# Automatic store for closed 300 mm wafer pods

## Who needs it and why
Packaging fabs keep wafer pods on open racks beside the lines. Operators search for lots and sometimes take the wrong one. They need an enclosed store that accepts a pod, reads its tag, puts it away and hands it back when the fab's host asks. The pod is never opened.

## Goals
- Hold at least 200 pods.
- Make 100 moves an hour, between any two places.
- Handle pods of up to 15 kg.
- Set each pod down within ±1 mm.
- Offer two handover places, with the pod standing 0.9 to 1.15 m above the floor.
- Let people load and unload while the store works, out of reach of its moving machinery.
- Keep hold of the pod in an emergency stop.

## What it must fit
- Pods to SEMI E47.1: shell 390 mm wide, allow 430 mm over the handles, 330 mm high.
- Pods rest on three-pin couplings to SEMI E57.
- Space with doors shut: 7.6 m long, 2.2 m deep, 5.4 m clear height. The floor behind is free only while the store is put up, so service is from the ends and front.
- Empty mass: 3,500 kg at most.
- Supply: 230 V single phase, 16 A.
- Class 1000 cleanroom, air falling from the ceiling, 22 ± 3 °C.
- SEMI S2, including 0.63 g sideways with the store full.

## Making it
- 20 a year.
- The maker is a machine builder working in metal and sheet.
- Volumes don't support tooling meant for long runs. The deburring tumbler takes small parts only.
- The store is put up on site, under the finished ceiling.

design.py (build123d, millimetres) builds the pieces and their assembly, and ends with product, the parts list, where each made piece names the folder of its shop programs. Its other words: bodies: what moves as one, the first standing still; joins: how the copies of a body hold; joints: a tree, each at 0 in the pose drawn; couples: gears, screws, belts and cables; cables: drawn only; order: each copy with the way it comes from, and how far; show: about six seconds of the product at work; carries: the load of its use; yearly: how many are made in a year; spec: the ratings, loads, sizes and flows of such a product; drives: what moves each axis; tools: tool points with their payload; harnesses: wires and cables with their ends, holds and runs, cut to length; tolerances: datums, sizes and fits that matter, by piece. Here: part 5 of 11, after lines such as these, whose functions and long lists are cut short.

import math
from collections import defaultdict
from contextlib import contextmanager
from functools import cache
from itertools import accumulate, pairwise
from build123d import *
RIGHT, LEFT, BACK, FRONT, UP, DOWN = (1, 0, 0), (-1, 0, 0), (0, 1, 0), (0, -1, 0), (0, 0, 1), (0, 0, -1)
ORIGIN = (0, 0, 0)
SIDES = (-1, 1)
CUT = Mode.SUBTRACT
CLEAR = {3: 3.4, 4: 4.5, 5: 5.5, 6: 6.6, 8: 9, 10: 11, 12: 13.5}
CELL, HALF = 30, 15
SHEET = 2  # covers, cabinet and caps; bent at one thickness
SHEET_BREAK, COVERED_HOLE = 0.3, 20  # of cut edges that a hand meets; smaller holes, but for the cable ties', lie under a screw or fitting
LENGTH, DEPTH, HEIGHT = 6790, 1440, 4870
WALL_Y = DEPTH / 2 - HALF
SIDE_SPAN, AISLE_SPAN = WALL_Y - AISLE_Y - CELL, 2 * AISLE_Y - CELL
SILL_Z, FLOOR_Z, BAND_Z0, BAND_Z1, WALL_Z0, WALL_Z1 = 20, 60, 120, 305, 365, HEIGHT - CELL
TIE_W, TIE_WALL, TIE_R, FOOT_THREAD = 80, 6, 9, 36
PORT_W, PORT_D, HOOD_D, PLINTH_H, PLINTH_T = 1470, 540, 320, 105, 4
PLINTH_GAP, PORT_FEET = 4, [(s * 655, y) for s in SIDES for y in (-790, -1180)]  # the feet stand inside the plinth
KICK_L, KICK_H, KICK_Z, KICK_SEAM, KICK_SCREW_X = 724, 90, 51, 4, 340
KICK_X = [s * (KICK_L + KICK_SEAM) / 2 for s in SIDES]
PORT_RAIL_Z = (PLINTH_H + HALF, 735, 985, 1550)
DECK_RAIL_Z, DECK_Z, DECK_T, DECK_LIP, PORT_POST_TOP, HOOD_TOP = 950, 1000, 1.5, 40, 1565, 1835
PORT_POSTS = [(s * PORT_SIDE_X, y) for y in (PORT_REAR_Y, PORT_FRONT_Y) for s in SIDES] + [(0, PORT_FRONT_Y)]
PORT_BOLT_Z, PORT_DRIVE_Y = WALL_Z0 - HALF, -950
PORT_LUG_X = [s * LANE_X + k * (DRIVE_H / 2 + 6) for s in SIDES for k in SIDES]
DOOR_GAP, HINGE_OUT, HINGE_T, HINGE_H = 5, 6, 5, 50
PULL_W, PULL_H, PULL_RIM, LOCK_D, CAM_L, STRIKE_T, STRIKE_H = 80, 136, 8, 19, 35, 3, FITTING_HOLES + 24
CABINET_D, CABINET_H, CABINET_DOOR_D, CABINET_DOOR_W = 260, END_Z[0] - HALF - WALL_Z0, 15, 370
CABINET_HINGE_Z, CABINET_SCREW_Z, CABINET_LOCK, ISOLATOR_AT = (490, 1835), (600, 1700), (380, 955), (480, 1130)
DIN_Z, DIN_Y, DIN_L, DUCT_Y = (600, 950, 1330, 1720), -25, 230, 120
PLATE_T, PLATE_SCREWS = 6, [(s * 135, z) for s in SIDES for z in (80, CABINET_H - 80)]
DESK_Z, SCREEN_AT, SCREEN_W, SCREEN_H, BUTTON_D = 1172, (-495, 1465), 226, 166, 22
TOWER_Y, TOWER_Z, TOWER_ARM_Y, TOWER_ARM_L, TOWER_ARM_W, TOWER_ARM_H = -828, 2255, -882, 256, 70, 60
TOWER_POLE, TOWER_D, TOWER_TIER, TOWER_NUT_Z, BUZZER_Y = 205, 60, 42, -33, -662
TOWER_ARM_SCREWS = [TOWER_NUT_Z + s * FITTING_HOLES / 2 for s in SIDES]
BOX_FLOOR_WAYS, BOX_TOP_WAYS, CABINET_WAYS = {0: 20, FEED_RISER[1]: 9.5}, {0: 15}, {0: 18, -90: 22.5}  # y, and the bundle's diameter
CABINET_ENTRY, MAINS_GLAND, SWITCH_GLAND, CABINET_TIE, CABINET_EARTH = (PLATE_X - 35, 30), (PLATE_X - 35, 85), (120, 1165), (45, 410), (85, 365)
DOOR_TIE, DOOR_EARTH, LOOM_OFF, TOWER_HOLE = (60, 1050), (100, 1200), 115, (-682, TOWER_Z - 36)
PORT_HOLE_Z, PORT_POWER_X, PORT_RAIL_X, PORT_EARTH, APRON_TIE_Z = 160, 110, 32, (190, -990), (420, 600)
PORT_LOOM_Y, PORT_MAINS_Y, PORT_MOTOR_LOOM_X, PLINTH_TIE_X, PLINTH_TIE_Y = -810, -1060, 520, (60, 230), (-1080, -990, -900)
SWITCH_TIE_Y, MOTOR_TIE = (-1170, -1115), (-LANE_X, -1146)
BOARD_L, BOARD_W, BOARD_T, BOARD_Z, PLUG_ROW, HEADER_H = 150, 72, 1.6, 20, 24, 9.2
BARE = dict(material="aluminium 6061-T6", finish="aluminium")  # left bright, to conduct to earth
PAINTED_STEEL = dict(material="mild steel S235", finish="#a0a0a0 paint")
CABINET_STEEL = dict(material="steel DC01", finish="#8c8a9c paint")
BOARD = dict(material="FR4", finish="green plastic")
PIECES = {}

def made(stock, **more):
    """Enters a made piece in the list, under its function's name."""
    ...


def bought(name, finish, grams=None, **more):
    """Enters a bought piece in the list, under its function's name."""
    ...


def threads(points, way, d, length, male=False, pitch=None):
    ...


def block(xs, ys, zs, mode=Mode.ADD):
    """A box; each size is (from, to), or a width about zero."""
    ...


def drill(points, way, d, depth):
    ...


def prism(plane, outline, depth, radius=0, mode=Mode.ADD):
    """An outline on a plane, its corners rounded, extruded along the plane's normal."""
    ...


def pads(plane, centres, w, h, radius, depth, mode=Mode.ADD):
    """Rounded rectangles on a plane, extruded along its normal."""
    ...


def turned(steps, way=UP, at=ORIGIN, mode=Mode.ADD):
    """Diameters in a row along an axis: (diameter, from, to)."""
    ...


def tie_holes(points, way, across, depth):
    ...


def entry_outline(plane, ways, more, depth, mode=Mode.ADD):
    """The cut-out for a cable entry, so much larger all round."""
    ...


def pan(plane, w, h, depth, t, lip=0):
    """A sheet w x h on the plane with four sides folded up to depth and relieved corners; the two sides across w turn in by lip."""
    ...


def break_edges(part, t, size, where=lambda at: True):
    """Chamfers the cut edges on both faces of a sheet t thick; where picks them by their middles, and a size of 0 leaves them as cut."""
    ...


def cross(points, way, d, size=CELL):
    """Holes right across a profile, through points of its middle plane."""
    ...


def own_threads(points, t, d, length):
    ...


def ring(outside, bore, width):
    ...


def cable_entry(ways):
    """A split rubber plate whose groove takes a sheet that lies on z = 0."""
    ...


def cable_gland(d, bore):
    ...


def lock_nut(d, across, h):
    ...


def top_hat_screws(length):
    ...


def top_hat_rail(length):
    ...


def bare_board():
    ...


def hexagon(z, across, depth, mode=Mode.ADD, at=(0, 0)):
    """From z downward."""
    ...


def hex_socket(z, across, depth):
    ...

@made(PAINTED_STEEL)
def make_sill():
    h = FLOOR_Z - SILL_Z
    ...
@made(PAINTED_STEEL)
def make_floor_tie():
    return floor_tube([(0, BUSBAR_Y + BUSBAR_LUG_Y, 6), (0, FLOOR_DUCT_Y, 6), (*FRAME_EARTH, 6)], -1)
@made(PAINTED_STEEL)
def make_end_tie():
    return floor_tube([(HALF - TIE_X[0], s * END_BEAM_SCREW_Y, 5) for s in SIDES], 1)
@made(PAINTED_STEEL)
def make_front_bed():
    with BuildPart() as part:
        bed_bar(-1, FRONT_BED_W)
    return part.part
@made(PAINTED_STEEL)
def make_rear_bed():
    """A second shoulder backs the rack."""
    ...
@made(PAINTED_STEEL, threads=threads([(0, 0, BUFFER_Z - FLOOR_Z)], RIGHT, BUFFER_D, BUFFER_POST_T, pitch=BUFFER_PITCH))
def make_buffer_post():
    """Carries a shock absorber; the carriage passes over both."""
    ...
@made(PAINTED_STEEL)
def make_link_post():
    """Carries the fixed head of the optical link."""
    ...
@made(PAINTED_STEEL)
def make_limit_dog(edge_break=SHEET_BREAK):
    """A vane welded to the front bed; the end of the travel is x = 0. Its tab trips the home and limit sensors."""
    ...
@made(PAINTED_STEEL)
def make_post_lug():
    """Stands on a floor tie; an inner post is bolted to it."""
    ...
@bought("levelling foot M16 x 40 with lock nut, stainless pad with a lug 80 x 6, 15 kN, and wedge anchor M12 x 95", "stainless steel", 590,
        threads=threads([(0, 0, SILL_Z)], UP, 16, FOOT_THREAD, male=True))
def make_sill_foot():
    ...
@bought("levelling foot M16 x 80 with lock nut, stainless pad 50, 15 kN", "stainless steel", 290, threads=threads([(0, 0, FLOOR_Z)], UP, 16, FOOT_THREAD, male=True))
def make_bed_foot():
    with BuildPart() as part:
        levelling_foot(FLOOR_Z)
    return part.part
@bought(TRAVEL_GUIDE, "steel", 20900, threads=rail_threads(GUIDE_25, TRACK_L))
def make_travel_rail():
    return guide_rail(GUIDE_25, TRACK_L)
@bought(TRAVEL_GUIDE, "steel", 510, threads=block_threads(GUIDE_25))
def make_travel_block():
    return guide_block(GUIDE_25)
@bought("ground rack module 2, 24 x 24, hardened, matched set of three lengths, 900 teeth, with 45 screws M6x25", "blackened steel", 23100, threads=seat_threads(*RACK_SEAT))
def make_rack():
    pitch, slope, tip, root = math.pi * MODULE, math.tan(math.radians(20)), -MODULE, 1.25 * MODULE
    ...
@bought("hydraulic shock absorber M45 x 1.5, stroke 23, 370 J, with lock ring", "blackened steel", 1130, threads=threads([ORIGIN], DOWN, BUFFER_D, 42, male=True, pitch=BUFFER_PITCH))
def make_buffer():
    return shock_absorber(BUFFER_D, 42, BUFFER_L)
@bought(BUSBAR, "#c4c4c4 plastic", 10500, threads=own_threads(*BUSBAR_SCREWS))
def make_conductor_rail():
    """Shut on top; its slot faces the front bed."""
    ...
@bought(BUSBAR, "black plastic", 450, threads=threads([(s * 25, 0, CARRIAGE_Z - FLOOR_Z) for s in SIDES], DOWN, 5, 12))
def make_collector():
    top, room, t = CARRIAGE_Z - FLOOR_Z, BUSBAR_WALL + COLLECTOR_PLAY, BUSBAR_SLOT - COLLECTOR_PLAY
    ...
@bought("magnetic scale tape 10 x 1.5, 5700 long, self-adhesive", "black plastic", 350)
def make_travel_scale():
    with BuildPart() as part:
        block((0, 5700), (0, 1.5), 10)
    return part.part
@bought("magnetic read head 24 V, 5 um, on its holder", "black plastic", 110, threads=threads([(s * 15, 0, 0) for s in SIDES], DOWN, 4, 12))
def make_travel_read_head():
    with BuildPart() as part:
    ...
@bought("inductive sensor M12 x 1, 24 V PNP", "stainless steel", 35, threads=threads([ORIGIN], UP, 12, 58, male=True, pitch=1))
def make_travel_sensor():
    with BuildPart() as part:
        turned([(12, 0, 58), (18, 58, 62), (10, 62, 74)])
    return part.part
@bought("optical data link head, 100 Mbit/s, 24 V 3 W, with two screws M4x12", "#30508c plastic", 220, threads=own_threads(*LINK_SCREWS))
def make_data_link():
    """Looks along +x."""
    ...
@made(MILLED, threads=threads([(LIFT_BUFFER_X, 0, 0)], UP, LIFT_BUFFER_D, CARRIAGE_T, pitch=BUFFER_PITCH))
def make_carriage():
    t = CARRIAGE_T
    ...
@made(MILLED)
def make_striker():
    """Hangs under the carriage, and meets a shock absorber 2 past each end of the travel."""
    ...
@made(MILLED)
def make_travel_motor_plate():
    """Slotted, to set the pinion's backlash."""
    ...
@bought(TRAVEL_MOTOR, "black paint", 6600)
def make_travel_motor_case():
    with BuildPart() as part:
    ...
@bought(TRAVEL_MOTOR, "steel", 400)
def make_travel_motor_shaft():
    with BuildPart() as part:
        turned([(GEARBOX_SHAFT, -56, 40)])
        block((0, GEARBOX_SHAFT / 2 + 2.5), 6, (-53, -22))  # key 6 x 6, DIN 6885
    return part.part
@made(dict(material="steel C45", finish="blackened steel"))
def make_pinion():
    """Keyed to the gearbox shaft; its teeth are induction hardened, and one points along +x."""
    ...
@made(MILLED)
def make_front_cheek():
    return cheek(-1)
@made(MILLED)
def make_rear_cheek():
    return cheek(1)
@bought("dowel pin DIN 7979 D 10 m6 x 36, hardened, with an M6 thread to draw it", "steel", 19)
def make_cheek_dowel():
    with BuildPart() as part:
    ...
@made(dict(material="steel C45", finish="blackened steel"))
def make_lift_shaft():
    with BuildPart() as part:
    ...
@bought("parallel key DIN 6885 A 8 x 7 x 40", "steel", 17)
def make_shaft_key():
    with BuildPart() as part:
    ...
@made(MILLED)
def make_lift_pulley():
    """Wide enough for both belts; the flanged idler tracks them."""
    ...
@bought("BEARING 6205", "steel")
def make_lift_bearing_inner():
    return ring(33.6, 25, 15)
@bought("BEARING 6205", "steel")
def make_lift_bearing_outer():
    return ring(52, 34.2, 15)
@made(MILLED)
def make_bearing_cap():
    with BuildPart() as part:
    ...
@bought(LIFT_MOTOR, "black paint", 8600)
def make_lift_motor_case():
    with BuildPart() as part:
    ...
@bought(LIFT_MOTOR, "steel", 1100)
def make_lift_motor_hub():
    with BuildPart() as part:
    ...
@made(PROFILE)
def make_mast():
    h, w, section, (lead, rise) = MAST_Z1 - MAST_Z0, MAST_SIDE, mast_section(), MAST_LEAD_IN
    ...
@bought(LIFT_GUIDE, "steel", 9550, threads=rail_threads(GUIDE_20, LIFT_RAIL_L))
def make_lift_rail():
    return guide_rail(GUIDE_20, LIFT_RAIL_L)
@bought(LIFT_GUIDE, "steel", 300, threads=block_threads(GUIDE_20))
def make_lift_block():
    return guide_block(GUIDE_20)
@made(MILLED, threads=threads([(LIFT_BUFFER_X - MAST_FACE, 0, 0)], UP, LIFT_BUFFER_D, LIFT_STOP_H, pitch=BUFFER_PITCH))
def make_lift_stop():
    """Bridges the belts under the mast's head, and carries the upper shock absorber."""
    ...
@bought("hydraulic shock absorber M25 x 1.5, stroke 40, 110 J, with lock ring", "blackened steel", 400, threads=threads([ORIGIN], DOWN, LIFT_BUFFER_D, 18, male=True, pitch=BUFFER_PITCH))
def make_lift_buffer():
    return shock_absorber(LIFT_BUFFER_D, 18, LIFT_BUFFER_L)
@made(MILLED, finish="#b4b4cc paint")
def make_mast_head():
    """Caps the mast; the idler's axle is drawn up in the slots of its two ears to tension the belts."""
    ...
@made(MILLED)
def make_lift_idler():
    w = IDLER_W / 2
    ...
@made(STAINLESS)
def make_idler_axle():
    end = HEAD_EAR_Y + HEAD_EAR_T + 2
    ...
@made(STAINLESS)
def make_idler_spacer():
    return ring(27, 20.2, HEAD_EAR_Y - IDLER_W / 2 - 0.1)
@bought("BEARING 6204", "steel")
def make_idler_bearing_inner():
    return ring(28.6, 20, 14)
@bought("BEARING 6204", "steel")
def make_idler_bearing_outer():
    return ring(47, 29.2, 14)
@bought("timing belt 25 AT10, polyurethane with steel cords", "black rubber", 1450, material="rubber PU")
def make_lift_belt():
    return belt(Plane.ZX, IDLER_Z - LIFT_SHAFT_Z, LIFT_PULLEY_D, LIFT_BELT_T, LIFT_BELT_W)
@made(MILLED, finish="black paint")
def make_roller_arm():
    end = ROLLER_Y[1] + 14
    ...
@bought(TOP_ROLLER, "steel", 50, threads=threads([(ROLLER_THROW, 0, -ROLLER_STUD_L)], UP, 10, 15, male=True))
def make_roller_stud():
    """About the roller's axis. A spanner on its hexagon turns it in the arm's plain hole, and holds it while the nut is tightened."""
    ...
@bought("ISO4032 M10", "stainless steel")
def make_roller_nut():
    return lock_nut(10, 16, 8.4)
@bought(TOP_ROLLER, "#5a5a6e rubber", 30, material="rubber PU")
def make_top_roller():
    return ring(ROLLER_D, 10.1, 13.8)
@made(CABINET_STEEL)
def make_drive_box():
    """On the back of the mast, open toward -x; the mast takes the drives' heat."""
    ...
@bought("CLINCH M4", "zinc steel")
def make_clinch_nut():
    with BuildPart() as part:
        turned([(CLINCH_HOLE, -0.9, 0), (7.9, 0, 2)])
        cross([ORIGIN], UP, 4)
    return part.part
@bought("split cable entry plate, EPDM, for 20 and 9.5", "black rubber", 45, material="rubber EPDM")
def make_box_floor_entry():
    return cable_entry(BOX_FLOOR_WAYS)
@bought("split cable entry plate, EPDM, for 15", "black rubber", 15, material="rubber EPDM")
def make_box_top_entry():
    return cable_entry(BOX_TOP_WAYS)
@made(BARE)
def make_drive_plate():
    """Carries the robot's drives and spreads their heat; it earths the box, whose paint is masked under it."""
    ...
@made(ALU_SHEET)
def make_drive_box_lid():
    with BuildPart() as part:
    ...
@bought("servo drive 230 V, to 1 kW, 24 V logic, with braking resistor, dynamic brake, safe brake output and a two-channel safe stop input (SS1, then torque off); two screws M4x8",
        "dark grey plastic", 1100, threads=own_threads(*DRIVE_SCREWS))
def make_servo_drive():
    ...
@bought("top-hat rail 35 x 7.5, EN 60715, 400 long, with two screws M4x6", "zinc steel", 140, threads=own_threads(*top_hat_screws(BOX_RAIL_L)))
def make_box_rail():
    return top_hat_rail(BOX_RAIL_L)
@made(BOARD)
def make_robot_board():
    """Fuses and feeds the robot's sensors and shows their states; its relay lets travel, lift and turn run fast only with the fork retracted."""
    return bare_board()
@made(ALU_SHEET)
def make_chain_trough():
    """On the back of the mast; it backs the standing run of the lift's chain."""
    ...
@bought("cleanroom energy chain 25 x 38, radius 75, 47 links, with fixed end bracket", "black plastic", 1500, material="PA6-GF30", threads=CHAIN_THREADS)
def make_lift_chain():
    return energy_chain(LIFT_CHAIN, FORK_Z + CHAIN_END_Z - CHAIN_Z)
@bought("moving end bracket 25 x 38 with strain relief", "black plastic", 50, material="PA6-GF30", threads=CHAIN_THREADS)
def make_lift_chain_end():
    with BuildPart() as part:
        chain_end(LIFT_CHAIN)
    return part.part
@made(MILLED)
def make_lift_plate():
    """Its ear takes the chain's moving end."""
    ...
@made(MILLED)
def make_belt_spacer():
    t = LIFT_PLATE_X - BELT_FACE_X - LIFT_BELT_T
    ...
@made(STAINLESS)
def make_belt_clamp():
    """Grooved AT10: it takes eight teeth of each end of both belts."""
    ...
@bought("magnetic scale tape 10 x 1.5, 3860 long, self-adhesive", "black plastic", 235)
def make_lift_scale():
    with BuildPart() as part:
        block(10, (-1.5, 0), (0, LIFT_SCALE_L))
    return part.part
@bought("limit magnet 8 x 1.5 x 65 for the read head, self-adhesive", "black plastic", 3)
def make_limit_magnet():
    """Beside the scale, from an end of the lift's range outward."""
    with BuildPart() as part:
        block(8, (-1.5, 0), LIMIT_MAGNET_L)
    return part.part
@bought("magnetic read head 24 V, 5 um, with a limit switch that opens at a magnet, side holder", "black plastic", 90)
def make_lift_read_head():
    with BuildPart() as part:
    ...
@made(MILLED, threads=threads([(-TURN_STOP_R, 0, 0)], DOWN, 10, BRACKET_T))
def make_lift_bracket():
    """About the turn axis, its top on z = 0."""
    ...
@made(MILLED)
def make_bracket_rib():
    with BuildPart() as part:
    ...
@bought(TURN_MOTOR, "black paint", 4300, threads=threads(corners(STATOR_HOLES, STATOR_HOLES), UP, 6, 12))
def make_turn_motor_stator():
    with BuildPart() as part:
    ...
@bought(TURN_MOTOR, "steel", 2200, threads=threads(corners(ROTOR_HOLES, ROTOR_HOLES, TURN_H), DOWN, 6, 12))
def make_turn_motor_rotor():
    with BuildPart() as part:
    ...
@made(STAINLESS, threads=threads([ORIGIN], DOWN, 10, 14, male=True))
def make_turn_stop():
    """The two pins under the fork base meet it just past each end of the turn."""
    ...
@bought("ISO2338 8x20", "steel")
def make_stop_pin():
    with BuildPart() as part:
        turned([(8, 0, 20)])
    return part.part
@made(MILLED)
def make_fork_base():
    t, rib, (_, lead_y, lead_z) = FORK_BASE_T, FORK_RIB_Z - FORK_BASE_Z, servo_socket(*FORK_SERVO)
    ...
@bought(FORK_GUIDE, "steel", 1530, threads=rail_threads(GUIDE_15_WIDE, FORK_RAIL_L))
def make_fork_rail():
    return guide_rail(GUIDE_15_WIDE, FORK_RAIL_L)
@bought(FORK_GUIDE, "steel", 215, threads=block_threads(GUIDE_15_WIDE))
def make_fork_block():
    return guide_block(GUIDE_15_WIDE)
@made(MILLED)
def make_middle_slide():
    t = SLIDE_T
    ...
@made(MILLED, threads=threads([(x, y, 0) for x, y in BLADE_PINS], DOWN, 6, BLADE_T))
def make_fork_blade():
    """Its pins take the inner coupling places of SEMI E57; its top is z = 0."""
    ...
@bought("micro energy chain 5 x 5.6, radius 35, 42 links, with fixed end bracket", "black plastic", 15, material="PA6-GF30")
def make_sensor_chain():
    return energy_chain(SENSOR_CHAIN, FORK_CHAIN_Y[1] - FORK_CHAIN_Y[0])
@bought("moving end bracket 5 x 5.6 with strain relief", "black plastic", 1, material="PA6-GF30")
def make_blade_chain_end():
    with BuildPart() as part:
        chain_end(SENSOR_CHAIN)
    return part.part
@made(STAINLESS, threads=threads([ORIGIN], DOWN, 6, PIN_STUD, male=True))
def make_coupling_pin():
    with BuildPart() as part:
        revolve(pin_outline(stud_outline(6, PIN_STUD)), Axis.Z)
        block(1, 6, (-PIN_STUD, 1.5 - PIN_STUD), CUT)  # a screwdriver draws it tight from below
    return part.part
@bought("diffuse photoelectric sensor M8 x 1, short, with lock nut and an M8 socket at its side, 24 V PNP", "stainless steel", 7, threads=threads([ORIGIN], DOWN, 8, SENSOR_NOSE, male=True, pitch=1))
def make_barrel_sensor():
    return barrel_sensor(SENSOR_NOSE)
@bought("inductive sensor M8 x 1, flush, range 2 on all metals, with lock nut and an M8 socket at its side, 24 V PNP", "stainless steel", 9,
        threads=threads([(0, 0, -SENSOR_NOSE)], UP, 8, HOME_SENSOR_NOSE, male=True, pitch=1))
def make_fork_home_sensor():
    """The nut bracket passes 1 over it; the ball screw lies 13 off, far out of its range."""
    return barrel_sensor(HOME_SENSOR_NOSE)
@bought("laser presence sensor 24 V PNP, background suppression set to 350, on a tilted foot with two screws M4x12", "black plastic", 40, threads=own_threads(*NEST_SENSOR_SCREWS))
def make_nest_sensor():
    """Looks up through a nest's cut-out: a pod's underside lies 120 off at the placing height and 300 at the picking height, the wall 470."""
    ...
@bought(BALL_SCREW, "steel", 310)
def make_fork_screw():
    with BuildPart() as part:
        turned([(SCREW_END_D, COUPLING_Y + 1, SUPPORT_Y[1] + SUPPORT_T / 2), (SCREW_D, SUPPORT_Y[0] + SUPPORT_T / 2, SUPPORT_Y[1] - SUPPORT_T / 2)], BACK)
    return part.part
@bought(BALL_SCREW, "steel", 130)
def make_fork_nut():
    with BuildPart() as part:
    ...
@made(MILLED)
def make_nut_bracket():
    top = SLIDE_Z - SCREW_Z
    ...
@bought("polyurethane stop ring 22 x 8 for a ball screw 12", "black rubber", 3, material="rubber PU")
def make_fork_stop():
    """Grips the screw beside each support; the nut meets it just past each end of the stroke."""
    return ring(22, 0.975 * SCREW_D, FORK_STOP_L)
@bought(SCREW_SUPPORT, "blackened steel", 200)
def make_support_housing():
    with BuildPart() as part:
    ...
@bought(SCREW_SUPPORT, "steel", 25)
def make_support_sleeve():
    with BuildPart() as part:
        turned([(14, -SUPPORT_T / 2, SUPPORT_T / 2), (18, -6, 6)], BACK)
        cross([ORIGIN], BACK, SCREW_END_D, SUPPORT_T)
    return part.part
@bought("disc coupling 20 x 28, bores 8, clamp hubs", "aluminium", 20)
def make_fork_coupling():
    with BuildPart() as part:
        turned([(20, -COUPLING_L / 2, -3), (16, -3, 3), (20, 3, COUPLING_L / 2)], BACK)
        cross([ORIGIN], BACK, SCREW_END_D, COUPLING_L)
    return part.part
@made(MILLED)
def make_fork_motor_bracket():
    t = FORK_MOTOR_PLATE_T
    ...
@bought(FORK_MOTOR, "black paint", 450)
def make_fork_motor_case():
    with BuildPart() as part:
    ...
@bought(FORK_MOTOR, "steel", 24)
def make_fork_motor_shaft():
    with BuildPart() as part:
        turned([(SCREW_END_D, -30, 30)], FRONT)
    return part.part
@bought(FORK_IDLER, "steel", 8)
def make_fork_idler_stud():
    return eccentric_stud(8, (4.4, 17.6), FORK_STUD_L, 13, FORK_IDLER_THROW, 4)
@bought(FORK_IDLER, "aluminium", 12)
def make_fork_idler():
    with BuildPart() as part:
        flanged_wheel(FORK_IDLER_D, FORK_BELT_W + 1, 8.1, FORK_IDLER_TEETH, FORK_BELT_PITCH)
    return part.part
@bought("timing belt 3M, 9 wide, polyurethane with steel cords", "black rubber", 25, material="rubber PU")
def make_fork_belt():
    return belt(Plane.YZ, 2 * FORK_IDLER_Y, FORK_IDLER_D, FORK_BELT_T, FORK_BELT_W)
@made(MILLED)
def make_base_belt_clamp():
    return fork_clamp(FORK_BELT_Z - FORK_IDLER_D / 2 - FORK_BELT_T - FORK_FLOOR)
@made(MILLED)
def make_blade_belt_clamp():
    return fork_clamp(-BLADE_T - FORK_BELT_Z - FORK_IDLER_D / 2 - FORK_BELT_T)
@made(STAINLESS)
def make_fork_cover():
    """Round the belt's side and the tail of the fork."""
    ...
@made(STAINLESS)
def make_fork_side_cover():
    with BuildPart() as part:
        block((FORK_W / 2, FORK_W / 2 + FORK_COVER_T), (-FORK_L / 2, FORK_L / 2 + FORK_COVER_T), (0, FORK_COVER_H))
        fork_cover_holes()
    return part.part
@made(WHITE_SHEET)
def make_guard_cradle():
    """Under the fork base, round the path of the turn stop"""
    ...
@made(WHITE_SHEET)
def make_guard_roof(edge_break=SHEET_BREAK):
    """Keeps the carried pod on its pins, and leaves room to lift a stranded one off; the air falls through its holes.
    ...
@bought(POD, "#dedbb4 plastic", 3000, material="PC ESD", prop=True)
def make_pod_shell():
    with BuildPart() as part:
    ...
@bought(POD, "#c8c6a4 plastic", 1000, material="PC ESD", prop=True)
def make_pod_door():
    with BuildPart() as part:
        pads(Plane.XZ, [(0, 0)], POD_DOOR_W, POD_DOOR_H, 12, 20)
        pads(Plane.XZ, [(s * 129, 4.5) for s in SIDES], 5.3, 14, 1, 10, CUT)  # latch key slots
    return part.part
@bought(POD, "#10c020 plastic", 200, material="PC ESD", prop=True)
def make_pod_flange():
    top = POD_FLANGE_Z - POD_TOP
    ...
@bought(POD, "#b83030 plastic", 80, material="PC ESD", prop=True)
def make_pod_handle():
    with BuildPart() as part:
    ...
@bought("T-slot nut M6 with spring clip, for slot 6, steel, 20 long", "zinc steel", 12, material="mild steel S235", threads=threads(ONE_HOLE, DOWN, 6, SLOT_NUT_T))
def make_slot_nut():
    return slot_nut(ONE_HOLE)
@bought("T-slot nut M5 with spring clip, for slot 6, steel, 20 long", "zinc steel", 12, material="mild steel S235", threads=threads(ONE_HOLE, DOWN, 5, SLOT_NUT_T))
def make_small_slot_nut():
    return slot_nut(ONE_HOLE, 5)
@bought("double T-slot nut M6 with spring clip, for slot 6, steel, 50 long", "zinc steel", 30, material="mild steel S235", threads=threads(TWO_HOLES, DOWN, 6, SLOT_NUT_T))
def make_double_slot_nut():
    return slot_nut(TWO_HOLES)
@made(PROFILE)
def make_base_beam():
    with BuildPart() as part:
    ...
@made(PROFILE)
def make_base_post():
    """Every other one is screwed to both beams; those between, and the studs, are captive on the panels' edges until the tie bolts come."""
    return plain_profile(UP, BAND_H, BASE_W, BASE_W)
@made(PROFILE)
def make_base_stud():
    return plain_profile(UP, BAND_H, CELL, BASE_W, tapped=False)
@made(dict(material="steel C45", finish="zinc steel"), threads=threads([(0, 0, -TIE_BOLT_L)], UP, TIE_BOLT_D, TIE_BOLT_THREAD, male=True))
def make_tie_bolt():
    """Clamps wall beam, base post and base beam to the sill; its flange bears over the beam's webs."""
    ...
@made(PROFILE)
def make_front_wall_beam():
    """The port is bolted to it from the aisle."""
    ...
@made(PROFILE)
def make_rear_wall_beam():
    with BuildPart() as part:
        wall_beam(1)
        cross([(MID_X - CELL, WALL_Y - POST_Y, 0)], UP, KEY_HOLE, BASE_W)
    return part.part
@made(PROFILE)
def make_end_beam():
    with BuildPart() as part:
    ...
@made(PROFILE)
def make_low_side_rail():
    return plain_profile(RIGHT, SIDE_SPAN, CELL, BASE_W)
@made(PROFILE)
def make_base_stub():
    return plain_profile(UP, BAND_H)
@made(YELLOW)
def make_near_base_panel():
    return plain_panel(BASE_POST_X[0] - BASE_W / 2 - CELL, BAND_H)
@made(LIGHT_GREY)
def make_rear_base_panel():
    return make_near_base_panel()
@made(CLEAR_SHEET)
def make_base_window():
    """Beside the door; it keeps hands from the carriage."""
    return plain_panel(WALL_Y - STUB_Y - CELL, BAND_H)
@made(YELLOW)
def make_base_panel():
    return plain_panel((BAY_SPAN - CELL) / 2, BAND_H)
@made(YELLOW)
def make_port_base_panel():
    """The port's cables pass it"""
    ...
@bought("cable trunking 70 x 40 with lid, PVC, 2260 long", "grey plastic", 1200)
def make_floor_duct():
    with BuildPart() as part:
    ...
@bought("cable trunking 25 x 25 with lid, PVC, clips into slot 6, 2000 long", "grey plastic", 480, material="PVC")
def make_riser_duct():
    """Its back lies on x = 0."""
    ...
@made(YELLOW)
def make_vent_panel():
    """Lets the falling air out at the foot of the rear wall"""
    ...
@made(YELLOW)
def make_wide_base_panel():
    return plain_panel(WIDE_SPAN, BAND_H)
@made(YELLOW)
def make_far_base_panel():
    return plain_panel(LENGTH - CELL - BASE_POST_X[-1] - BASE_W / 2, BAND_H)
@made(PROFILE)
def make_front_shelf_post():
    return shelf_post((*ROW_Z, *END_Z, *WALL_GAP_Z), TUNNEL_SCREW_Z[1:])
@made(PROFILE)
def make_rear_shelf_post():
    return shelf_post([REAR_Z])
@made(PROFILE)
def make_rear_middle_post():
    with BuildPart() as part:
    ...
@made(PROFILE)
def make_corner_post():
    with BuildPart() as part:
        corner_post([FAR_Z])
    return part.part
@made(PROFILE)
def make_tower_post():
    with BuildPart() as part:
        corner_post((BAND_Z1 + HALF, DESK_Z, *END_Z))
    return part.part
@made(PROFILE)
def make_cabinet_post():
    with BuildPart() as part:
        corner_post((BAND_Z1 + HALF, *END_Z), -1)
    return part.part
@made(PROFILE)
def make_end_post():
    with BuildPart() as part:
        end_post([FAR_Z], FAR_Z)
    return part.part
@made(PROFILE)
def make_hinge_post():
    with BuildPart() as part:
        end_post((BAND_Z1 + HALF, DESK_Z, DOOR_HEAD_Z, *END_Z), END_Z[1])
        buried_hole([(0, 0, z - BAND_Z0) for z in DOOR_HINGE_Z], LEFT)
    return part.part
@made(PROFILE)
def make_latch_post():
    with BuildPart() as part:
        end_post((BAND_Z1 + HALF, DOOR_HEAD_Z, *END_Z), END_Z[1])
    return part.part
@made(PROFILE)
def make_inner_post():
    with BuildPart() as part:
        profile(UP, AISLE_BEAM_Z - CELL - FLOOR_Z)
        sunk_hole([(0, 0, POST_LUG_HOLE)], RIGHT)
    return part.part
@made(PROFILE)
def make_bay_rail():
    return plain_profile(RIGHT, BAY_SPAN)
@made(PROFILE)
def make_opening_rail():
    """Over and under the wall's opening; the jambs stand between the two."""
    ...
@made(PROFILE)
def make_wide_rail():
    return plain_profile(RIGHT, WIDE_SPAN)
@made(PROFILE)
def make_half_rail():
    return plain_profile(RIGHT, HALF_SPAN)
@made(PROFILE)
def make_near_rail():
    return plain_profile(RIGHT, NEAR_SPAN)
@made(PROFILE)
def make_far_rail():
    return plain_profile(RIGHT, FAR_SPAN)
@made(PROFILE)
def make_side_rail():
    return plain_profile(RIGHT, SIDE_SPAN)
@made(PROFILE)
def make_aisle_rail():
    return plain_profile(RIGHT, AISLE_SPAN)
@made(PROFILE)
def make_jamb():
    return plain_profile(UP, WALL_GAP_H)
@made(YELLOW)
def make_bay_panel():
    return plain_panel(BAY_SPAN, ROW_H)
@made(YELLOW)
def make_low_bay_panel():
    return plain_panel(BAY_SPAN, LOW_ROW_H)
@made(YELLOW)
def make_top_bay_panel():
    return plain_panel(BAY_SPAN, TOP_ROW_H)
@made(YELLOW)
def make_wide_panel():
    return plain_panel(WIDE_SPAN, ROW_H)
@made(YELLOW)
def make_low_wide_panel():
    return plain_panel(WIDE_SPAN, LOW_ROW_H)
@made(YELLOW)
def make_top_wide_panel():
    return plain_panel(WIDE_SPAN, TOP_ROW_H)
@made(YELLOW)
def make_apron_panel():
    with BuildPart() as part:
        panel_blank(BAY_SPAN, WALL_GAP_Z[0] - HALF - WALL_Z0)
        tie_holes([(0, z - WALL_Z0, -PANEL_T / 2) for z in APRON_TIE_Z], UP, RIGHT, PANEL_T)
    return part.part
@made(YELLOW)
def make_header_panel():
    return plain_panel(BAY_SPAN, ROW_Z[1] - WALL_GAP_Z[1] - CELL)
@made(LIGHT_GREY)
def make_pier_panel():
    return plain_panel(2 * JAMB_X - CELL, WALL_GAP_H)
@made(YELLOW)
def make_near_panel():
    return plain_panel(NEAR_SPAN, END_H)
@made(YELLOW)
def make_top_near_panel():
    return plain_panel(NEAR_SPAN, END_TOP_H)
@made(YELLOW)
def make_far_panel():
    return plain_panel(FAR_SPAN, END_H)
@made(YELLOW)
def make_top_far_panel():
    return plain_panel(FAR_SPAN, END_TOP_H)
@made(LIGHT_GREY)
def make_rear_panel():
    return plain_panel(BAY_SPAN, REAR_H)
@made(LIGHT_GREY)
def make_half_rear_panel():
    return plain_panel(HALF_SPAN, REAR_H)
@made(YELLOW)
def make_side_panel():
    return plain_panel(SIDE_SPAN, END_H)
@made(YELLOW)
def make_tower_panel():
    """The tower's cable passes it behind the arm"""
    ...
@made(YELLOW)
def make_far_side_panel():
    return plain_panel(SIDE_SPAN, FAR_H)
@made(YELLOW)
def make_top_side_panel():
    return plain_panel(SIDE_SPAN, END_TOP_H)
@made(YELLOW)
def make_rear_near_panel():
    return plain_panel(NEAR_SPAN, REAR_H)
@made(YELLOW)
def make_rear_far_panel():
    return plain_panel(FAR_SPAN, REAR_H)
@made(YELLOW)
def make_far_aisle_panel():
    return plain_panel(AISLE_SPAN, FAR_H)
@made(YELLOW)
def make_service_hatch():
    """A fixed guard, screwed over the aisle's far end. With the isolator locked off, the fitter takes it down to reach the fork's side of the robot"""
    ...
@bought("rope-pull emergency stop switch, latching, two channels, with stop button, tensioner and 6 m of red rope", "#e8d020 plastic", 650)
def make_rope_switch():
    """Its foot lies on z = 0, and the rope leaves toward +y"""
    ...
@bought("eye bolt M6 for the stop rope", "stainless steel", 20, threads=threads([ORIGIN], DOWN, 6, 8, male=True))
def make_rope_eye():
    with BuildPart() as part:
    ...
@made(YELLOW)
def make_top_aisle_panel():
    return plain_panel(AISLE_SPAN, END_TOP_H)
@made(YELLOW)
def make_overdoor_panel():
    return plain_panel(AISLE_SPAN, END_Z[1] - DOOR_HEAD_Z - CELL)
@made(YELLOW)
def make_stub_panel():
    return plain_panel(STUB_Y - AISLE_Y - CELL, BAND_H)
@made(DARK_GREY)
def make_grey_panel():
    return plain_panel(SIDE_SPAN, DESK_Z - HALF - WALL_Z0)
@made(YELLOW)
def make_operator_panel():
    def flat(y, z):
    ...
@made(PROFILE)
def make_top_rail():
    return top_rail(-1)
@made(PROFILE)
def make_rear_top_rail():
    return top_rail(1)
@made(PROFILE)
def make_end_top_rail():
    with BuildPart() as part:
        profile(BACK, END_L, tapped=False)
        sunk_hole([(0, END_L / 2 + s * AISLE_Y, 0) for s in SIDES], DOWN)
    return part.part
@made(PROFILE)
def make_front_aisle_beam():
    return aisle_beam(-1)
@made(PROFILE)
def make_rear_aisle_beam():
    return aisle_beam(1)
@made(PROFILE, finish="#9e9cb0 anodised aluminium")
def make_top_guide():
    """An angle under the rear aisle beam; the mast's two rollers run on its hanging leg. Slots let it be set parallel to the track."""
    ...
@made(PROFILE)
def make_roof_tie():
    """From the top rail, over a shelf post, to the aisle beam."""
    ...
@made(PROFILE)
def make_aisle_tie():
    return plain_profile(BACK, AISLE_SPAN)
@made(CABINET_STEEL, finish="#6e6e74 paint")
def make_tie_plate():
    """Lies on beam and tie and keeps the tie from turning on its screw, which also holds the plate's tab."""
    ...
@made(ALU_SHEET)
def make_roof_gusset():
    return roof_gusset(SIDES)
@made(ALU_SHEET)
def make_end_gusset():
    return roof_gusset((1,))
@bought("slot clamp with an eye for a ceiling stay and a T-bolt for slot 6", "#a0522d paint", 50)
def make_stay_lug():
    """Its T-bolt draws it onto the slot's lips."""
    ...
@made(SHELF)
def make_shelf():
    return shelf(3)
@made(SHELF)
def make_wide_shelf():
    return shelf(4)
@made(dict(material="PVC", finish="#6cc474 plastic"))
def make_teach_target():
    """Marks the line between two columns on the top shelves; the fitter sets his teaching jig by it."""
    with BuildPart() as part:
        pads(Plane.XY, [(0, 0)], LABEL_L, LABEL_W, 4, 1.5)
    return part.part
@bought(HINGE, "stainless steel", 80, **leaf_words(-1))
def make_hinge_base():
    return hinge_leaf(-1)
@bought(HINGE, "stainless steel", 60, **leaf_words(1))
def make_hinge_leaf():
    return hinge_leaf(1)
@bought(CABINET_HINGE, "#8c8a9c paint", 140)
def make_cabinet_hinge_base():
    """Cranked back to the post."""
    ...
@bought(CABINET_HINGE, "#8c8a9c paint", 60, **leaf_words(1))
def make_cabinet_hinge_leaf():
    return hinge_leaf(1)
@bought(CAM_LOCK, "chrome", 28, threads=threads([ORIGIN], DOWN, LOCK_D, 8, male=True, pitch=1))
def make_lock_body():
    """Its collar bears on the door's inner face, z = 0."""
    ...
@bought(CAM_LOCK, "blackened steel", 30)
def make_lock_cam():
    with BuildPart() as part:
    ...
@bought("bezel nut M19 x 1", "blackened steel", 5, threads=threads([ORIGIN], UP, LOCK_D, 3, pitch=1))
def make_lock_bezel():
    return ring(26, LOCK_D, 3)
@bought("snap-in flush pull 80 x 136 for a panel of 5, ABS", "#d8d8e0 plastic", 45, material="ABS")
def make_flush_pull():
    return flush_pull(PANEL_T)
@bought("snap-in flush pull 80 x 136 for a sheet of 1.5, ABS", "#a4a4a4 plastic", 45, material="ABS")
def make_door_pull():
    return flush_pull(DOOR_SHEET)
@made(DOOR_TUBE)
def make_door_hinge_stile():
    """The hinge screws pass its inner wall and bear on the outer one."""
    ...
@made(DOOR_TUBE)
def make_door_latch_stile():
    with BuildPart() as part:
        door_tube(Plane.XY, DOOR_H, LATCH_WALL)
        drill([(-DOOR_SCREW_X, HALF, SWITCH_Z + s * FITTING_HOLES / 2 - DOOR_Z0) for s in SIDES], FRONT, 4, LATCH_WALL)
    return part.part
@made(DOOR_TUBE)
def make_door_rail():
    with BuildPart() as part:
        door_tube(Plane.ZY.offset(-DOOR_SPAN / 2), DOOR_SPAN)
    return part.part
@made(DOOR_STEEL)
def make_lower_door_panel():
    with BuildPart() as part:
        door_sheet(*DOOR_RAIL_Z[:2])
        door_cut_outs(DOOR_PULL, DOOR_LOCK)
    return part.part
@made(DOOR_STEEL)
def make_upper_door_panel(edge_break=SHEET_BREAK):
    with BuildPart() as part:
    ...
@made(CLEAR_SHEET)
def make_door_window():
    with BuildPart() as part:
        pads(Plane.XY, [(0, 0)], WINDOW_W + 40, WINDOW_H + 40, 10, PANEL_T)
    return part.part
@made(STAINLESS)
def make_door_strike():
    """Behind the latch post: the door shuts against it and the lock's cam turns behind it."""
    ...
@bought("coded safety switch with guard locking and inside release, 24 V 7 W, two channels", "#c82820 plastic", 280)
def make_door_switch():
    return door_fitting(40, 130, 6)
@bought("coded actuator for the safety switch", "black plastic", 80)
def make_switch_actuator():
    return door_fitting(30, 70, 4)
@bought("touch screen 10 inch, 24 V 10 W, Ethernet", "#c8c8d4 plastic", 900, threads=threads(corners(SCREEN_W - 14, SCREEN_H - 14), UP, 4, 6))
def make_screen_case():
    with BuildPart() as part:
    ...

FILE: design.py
@bought(PIECES["Screen case"]["bought"], "#90109c plastic", 130)
def make_screen_glass():
    with BuildPart() as part:
        block(SCREEN_W - 36, SCREEN_H - 24, (6, 8))
    return part.part


BUTTON_THREAD = threads([ORIGIN], DOWN, BUTTON_D, 16, male=True, pitch=1)


def panel_button(head):
    """A 22 mm device: its head stands on the panel's face, z = 0, its contacts lie behind."""
    with BuildPart() as part:
        turned([(19, -42, -16), (BUTTON_D, -16, 0), *head])
        fillet(part.edges().sort_by(Axis.Z)[-1], 2)
    return part.part


PUSH_HEAD = [(30, 0, 8), (24, 8, 12)]


@bought("push button 22, green, lit, 24 V: start", "#209850 plastic", 30, threads=BUTTON_THREAD)
def make_start_button():
    return panel_button(PUSH_HEAD)


@bought("push button 22, black, 24 V: door request", "black plastic", 30, threads=BUTTON_THREAD)
def make_request_button():
    return panel_button(PUSH_HEAD)


@bought("push button 22, white, lit, 24 V: reset", "white plastic", 30, threads=BUTTON_THREAD)
def make_reset_button():
    return panel_button(PUSH_HEAD)


@bought("push button 22, red, 24 V: halt", "#b02020 plastic", 30, threads=BUTTON_THREAD)
def make_halt_button():
    return panel_button(PUSH_HEAD)


@bought("emergency stop button 22, mushroom 40, two break contacts 24 V", "#b01818 plastic", 50, threads=BUTTON_THREAD)
def make_emergency_stop():
    return panel_button([(30, 0, 10), (20, 10, 20), (40, 20, 32)])


@bought("guard collar 76 for an emergency stop", "#f0e010 plastic", 25)
def make_stop_guard():
    with BuildPart() as part:
        turned([(76, 0, 34)])
        turned([(BUTTON_D + 0.5, 0, 2), (70, 2, 34)], mode=CUT)
        block(80, 30, (12, 34), CUT)
    return part.part


@bought("backing plate 60 for an emergency stop", "#f0e010 plastic", 6)
def make_stop_plate():
    return ring(60, BUTTON_D + 0.5, 2)


@bought("panel buzzer 22, 24 V 0.5 W", "white plastic", 45, threads=BUTTON_THREAD)
def make_buzzer():
    return panel_button([(54, 0, 18)])


@bought("ring nut M22 x 1", "black plastic", 3, threads=threads([ORIGIN], UP, BUTTON_D, 6, pitch=1))
def make_button_nut():
    return ring(29, BUTTON_D, 6)


@made(CABINET_STEEL, finish="#a8a6bc paint")
def make_tower_arm():
    """About the tower's axis, its top on z = 0, open below."""
    with BuildPart() as part:
        pan(Plane((0, TOWER_ARM_Y + TOWER_ARM_L / 2 - TOWER_Y, 0), x_dir=RIGHT, z_dir=DOWN), TOWER_ARM_W, TOWER_ARM_L, TOWER_ARM_H, SHEET)
        drill([ORIGIN, (0, BUZZER_Y - TOWER_Y, 0)], DOWN, BUTTON_D + 0.5, SHEET)
        drill([(TOWER_ARM_W / 2, -WALL_Y - TOWER_Y, z) for z in TOWER_ARM_SCREWS], LEFT, CLEAR[6], SHEET)
        drill([(TOWER_ARM_W / 2, TOWER_HOLE[0] - TOWER_Y, TOWER_HOLE[1] - TOWER_Z)], LEFT, 18, SHEET)
    return part.part


TOWER = "signal tower 60, three LED tiers on a pole, 24 V 4 W"


@bought(TOWER, "#c8bcd8 plastic", 260, threads=BUTTON_THREAD)
def make_tower_pole():
    with BuildPart() as part:
        turned([(BUTTON_D, -16, 0), (36, 0, 5), (25, 5, TOWER_POLE), (TOWER_D, TOWER_POLE, TOWER_POLE + TOWER_TIER)])
        turned([(14, -16, TOWER_POLE)], mode=CUT)
    return part.part


def tower_tier():
    with BuildPart() as part:
        turned([(TOWER_D, 0, TOWER_TIER)])
        chamfer(part.edges().sort_by(Axis.Z)[-1], 1.5)
    return part.part


@bought(TOWER, "#20c030 plastic", 60)
def make_green_tier():
    return tower_tier()


@bought(TOWER, "#e8c020 plastic", 60)
def make_amber_tier():
    return tower_tier()


@bought(TOWER, "#e03818 plastic", 60)
def make_red_tier():
    return tower_tier()


# ================================================================ Control cabinet: from the middle of its front foot

@made(CABINET_STEEL)
def make_cabinet():
    with BuildPart() as part:
        pan(Plane((CABINET_D, 0, CABINET_H / 2), x_dir=FRONT, z_dir=LEFT), SIDE_SPAN, CABINET_H, CABINET_D, SHEET, lip=20)
        cross([(HALF, 0, z - WALL_Z0) for z in CABINET_SCREW_Z], BACK, CLEAR[6], SIDE_SPAN)
        drill([(CABINET_D, y, z) for y, z in PLATE_SCREWS], LEFT, CLEAR[6], SHEET)
        entry_outline(Plane((*CABINET_ENTRY, 0)), CABINET_WAYS, 0, SHEET, CUT)
        drill([(*MAINS_GLAND, 0)], UP, 20.5, SHEET)
        drill([(SWITCH_GLAND[0], -SIDE_SPAN / 2, SWITCH_GLAND[1])], BACK, 12.5, SHEET)
        tie_holes([(CABINET_TIE[0], SIDE_SPAN / 2, CABINET_TIE[1])], FRONT, RIGHT, SHEET)
        pads(Plane.XZ.offset(SIDE_SPAN / 2 - SHEET), [(CABINET_D / 2, z + k * 12) for z in (80, CABINET_H - 130) for k in range(5)], 140, 4, 1.5, SHEET, CUT)  # vents
    return part.part


@bought("split cable entry plate, EPDM, for 22.5 and 18", "black rubber", 65, material="rubber EPDM")
def make_cabinet_entry():
    return cable_entry(CABINET_WAYS)


@bought("cable gland M20 x 1.5", "grey plastic", 12, threads=threads([ORIGIN], DOWN, 20, 9, male=True, pitch=1.5))
def make_mains_gland():
    return cable_gland(20, 8.5)


@bought("gland lock nut M20 x 1.5", "grey plastic", 3, threads=threads([ORIGIN], UP, 20, 5, pitch=1.5))
def make_mains_gland_nut():
    return lock_nut(20, 26, 5)


@bought("cable gland M12 x 1.5", "grey plastic", 5, threads=threads([ORIGIN], DOWN, 12, 9, male=True, pitch=1.5))
def make_switch_gland():
    return cable_gland(12, 6.3)


@bought("gland lock nut M12 x 1.5", "grey plastic", 1, threads=threads([ORIGIN], UP, 12, 5, pitch=1.5))
def make_switch_gland_nut():
    return lock_nut(12, 17, 5)


@bought("weld stud M6 x 10, ISO 13918, copper plated", "copper", 3, material="mild steel S235", threads=threads([(0, 0, 1)], UP, 6, 9, male=True))
def make_earth_stud():
    with BuildPart() as part:
        turned([(12, 0, 1), (6, 1, 10)])
    return part.part


@bought("M6 nut with a captive toothed lock washer", "stainless steel", 3, threads=threads([ORIGIN], UP, 6, 5.2))
def make_earth_nut():
    return lock_nut(6, 10, 5.2)


@bought("self-adhesive cable tie mount 28 x 28", "white plastic", 3, material="PA6")
def make_tie_mount():
    with BuildPart() as part:
        block(28, 28, (0, 1.5))
        block(10, 12, (0, 5.5))
        block(10, 6, (1.5, 4), CUT)
    return part.part


@made(CABINET_STEEL)
def make_cabinet_door():
    """From its hinged edge along x, its face on y = 0."""
    edge = WALL_Y - HALF - DOOR_GAP
    with BuildPart() as part:
        pan(Plane((CABINET_DOOR_W / 2, 0, CABINET_H / 2), x_dir=RIGHT, z_dir=BACK), CABINET_DOOR_W, CABINET_H + 16, CABINET_DOOR_D, SHEET)
        drill([(HALF, 0, z - WALL_Z0) for z in CABINET_HINGE_Z], BACK, CLEAR[5], SHEET)
        drill([(edge - CABINET_LOCK[0], 0, CABINET_LOCK[1] - WALL_Z0)], BACK, LOCK_D + 0.5, SHEET)
        drill([(edge - ISOLATOR_AT[0], 0, ISOLATOR_AT[1] - WALL_Z0)], BACK, BUTTON_D + 0.5, SHEET)
    return part.part


ISOLATOR = "rotary handle for a door-mounted isolator, padlockable, with detent and stops"


@bought(ISOLATOR, "#9c9ab0 plastic", 50, threads=BUTTON_THREAD)
def make_isolator_rose():
    with BuildPart() as part:
        turned([(BUTTON_D, -16, 0), (90, 0, 6)])
        turned([(12.1, -16, 6)], mode=CUT)
    return part.part


@bought(ISOLATOR, "#e4e4ec plastic", 50)
def make_isolator_knob():
    with BuildPart() as part:
        turned([(12, -16, 7), (66, 6.1, 14)])
        pads(Plane.XY.offset(14), [(0, 0)], 16, 62, 7, 20)
    return part.part


@bought("isolator switch block, 2 poles 230 V 25 A, central fixing M22", "dark grey plastic", 180, threads=threads([ORIGIN], UP, BUTTON_D, 15, pitch=1))
def make_isolator():
    with BuildPart() as part:
        turned([(34, 0, 16)])
        pads(Plane.XY.offset(16), [(0, 0)], 54, 64, 4, 48)
        drill([ORIGIN], UP, BUTTON_D, 15)
    return part.part


@made(BARE)
def make_mounting_plate():
    """Lies on the cabinet's back and is screwed from behind."""
    with BuildPart() as part:
        pads(Plane.YZ, [(0, CABINET_H / 2)], SIDE_SPAN - 46, CABINET_H - 120, 6, PLATE_T)
        drill([(0, y, z) for y, z in PLATE_SCREWS], RIGHT, 6, PLATE_T)
        drill([(0, DIN_Y + s * (DIN_L / 2 - 8), z - WALL_Z0) for s in SIDES for z in DIN_Z], RIGHT, 4, PLATE_T)
    return part.part


@bought("top-hat rail 35 x 7.5, EN 60715, 230 long, with two screws M4x6", "zinc steel", 80, threads=own_threads(*top_hat_screws(DIN_L)))
def make_din_rail():
    return top_hat_rail(DIN_L)


@bought("slotted wiring duct 40 x 60, PVC, self-adhesive", "grey plastic", 380)
def make_wiring_duct():
    """Its fingers are broken out where the looms leave."""
    with BuildPart() as part:
        block((-60, 0), 40, (100, CABINET_H - 100))
        block((-60, -1.5), 37, (100, CABINET_H - 100), CUT)
        with Locations(*((-40, 0, z) for z in range(125, int(CABINET_H) - 100, 25))):
            Box(60, 40, 6, mode=CUT)
        pads(Plane.XZ, [(-36, z - WALL_Z0 + s * LOOM_OFF - 10) for z in DIN_Z for s in SIDES], 60, 60, 4, 20, CUT)
    return part.part


DIN_UNITS = {  # width, height, depth, terminal screws in a row
    "Main breaker": (36, 86, 76, 2), "Control breaker": (36, 86, 76, 2), "Mains filter": (50, 110, 90, 3), "Contactor": (45, 78, 98, 5), "Control supply": (55, 90, 100, 6),
    "Cabinet supply": (60, 124, 117, 6),
    "Safety relay": (90, 100, 120, 24), "Stop relay": (22.5, 90, 100, 4), "Controller": (130, 100, 85, 18), "Network switch": (45, 110, 90, 3), "Terminal strip": (200, 56, 62, 36), "Power block": (60, 50, 50, 12),
}


def rail_catch(w):
    block(w, 35.2, (6.4, 7.5), CUT)
    block(w, 34, (4, 7.5), CUT)


def din_unit(name):
    """A unit that snaps on a top-hat rail along x, with a row of screw terminals on each shoulder."""
    w, h, depth, terminals = DIN_UNITS[name]
    shoulder = 0.7 * depth
    with BuildPart() as part:
        block(w, h, (4, shoulder))
        block(w, h - 36, (shoulder, depth))
        rail_catch(w)
        drill([(w * (k + 0.5) / terminals - w / 2, s * (h / 2 - 9), shoulder) for k in range(terminals) for s in SIDES], DOWN, min(4.5, w / terminals - 0.5), 5)
    return part.part


@bought("circuit breaker with residual current trip, 2 poles 230 V C16", "white plastic", 220)
def make_main_breaker():
    return din_unit("Main breaker")


@bought("circuit breaker, 2 poles 230 V C4", "white plastic", 200)
def make_control_breaker():
    return din_unit("Control breaker")


@bought("mains filter 230 V 16 A for top-hat rail", "aluminium", 500)
def make_mains_filter():
    return din_unit("Mains filter")


@bought("safety contactor 230 V 18 A, coil 24 V 5 W, mirror contact", "dark grey plastic", 480)
def make_contactor():
    return din_unit("Contactor")


@bought("power supply 230 V to 24 V 96 W, limited to 4 A, for top-hat rail", "aluminium", 420)
def make_control_supply():
    return din_unit("Control supply")


@bought("power supply 230 V to 24 V 192 W, two outputs, each limited to 4 A, for top-hat rail", "aluminium", 800)
def make_cabinet_supply():
    return din_unit("Cabinet supply")


@bought("safety relay, coil 230 V 2 W, two force-guided safety contacts, self-monitoring", "#e8d020 plastic", 200)
def make_stop_relay():
    """On the robot: it drops with the motion supply, and opens both channels of the drives' safe stop."""
    return din_unit("Stop relay")


@bought("safety controller 24 V 6 W, 24 inputs, 4 test outputs, 4 outputs with delay, 48 terminals", "#e8d020 plastic", 520)
def make_safety_relay():
    return din_unit("Safety relay")


@bought("PLC with motion control, 24 V 12 W, Ethernet, RS-485 port, 16 inputs, 16 outputs", "dark grey plastic", 600)
def make_controller():
    return din_unit("Controller")


@bought("Ethernet switch, 8 ports, 24 V 4 W", "#30508c plastic", 300)
def make_network_switch():
    return din_unit("Network switch")


@bought("terminal strip, 12 ways 4 mm2 500 V 32 A with earth terminals, and 48 ways 1.5 mm2 in two tiers, with bridges", "grey plastic", 370)
def make_terminal_strip():
    return din_unit("Terminal strip")


@bought("distribution terminal block, 4 poles 2.5 mm2, 500 V 24 A, whose PE pole earths the top-hat rail", "grey plastic", 110)
def make_power_block():
    return din_unit("Power block")


@bought("circuit board carrier 72 x 150 for top-hat rail", "#3f7f4f plastic", 70, material="PA6")
def make_board_carrier():
    top = BOARD_Z + BOARD_T
    with BuildPart() as part:
        block(BOARD_L + 4, 44, (4, 10))
        block(BOARD_L + 4, BOARD_W + 4, (10, top + 2))
        block(BOARD_L - 3, BOARD_W - 3, (12, top), CUT)
        block(BOARD_L + 0.3, BOARD_W + 0.3, (BOARD_Z, top + 2), CUT)
        for s in SIDES:
            barb = [(BOARD_W / 2 - 0.5, top), (BOARD_W / 2 + 1, top), (BOARD_W / 2 + 1, top + 2)]
            prism(Plane.YZ.offset(-30), [(s * y, z) for y, z in barb][::s], 60)
        rail_catch(BOARD_L + 4)
    return part.part


# ================================================================ Port: frame and skin

@bought("levelling foot M12 x 130 with lock nut and a hexagon socket in its stem, stainless pad 50, 8 kN", "stainless steel", 220,
        threads=threads([(0, 0, PLINTH_H - PLINTH_T)], UP, 12, FOOT_THREAD, male=True))
def make_port_foot():
    """Set from above, through the port's doors."""
    seat = PLINTH_H - PLINTH_T
    with BuildPart() as part:
        turned([(50, 0, 6), (12, 6, seat + FOOT_THREAD)])
        hexagon(seat, 18, 10.8)
        hex_socket(seat + FOOT_THREAD, 6, 6)
    return part.part


@bought("ISO4032 M12", "stainless steel")
def make_port_foot_nut():
    return lock_nut(12, 18, 10.8)


@made(PAINTED_STEEL, finish="#8a8a8a paint")
def make_port_plinth(edge_break=SHEET_BREAK):
    """From the middle of its rear edge on the floor, which its skirt just clears."""
    t, top = PLINTH_T, PLINTH_H
    with BuildPart() as part:
        pan(Plane((0, -PORT_D / 2, top), x_dir=RIGHT, z_dir=DOWN), PORT_W, PORT_D, top - PLINTH_GAP, t)
        drill([(x, y + DEPTH / 2, top) for x, y in PORT_FEET], DOWN, CLEAR[12], t)
        pads(Plane.XZ.offset(PORT_D - t), [(s * 615, KICK_Z - 5) for s in SIDES], 130, 55, 8, t, CUT)  # for a spanner on the front feet
        drill([(x + s * KICK_SCREW_X, -PORT_D, KICK_Z) for x in KICK_X for s in SIDES], BACK, 4, t)
        drill([(x, y + DEPTH / 2, top) for x, y in PORT_POSTS], DOWN, CLEAR[6], t)
        drill([(x, PORT_DRIVE_Y + DEPTH / 2, top) for x in (*PORT_LUG_X, *(s * (DIN_L / 2 - 8) + PORT_RAIL_X for s in SIDES))], DOWN, 4, t)
        drill([(PORT_EARTH[0], PORT_EARTH[1] + DEPTH / 2, top)], DOWN, 4, t)
        tie_holes([(s * x, y + DEPTH / 2, top) for s in SIDES for x in PLINTH_TIE_X for y in (PORT_LOOM_Y, PORT_MAINS_Y)], DOWN, BACK, t)
        tie_holes([(s * PORT_MOTOR_LOOM_X, y + DEPTH / 2, top) for s in SIDES for y in PLINTH_TIE_Y], DOWN, RIGHT, t)
        tie_holes([(0, y + DEPTH / 2, top) for y in SWITCH_TIE_Y], DOWN, RIGHT, t)
        tie_holes([(MOTOR_TIE[0], MOTOR_TIE[1] + DEPTH / 2, top)], DOWN, BACK, t)
        break_edges(part, t, edge_break)
    return part.part


@made(CABINET_STEEL, finish="#8a8a8a paint")
def make_kick_plate(edge_break=SHEET_BREAK):
    """One for each lane; they meet in a seam under the middle post."""
    with BuildPart() as part:
        pads(Plane.XZ, [(0, 0)], KICK_L, KICK_H, 2, SHEET)
        drill([(s * KICK_SCREW_X, 0, 0) for s in SIDES], FRONT, CLEAR[4], SHEET)
        break_edges(part, SHEET, edge_break)
    return part.part


@made(BOARD)
def make_port_board():
    """Fuses and feeds both lanes' curtains, sensors and readers, shows their states, and passes each lane's curtain outputs and position to its shuttle's drive."""
    return bare_board()


PORT_FRONT_KEYS = [(0, 0, z - PLINTH_H) for z in (*PORT_RAIL_Z[:2], DECK_RAIL_Z - HALF)]
PORT_SIDE_KEYS = [(0, 0, z - PLINTH_H) for z in PORT_RAIL_Z]
HOOD_H = HOOD_TOP - PORT_POST_TOP
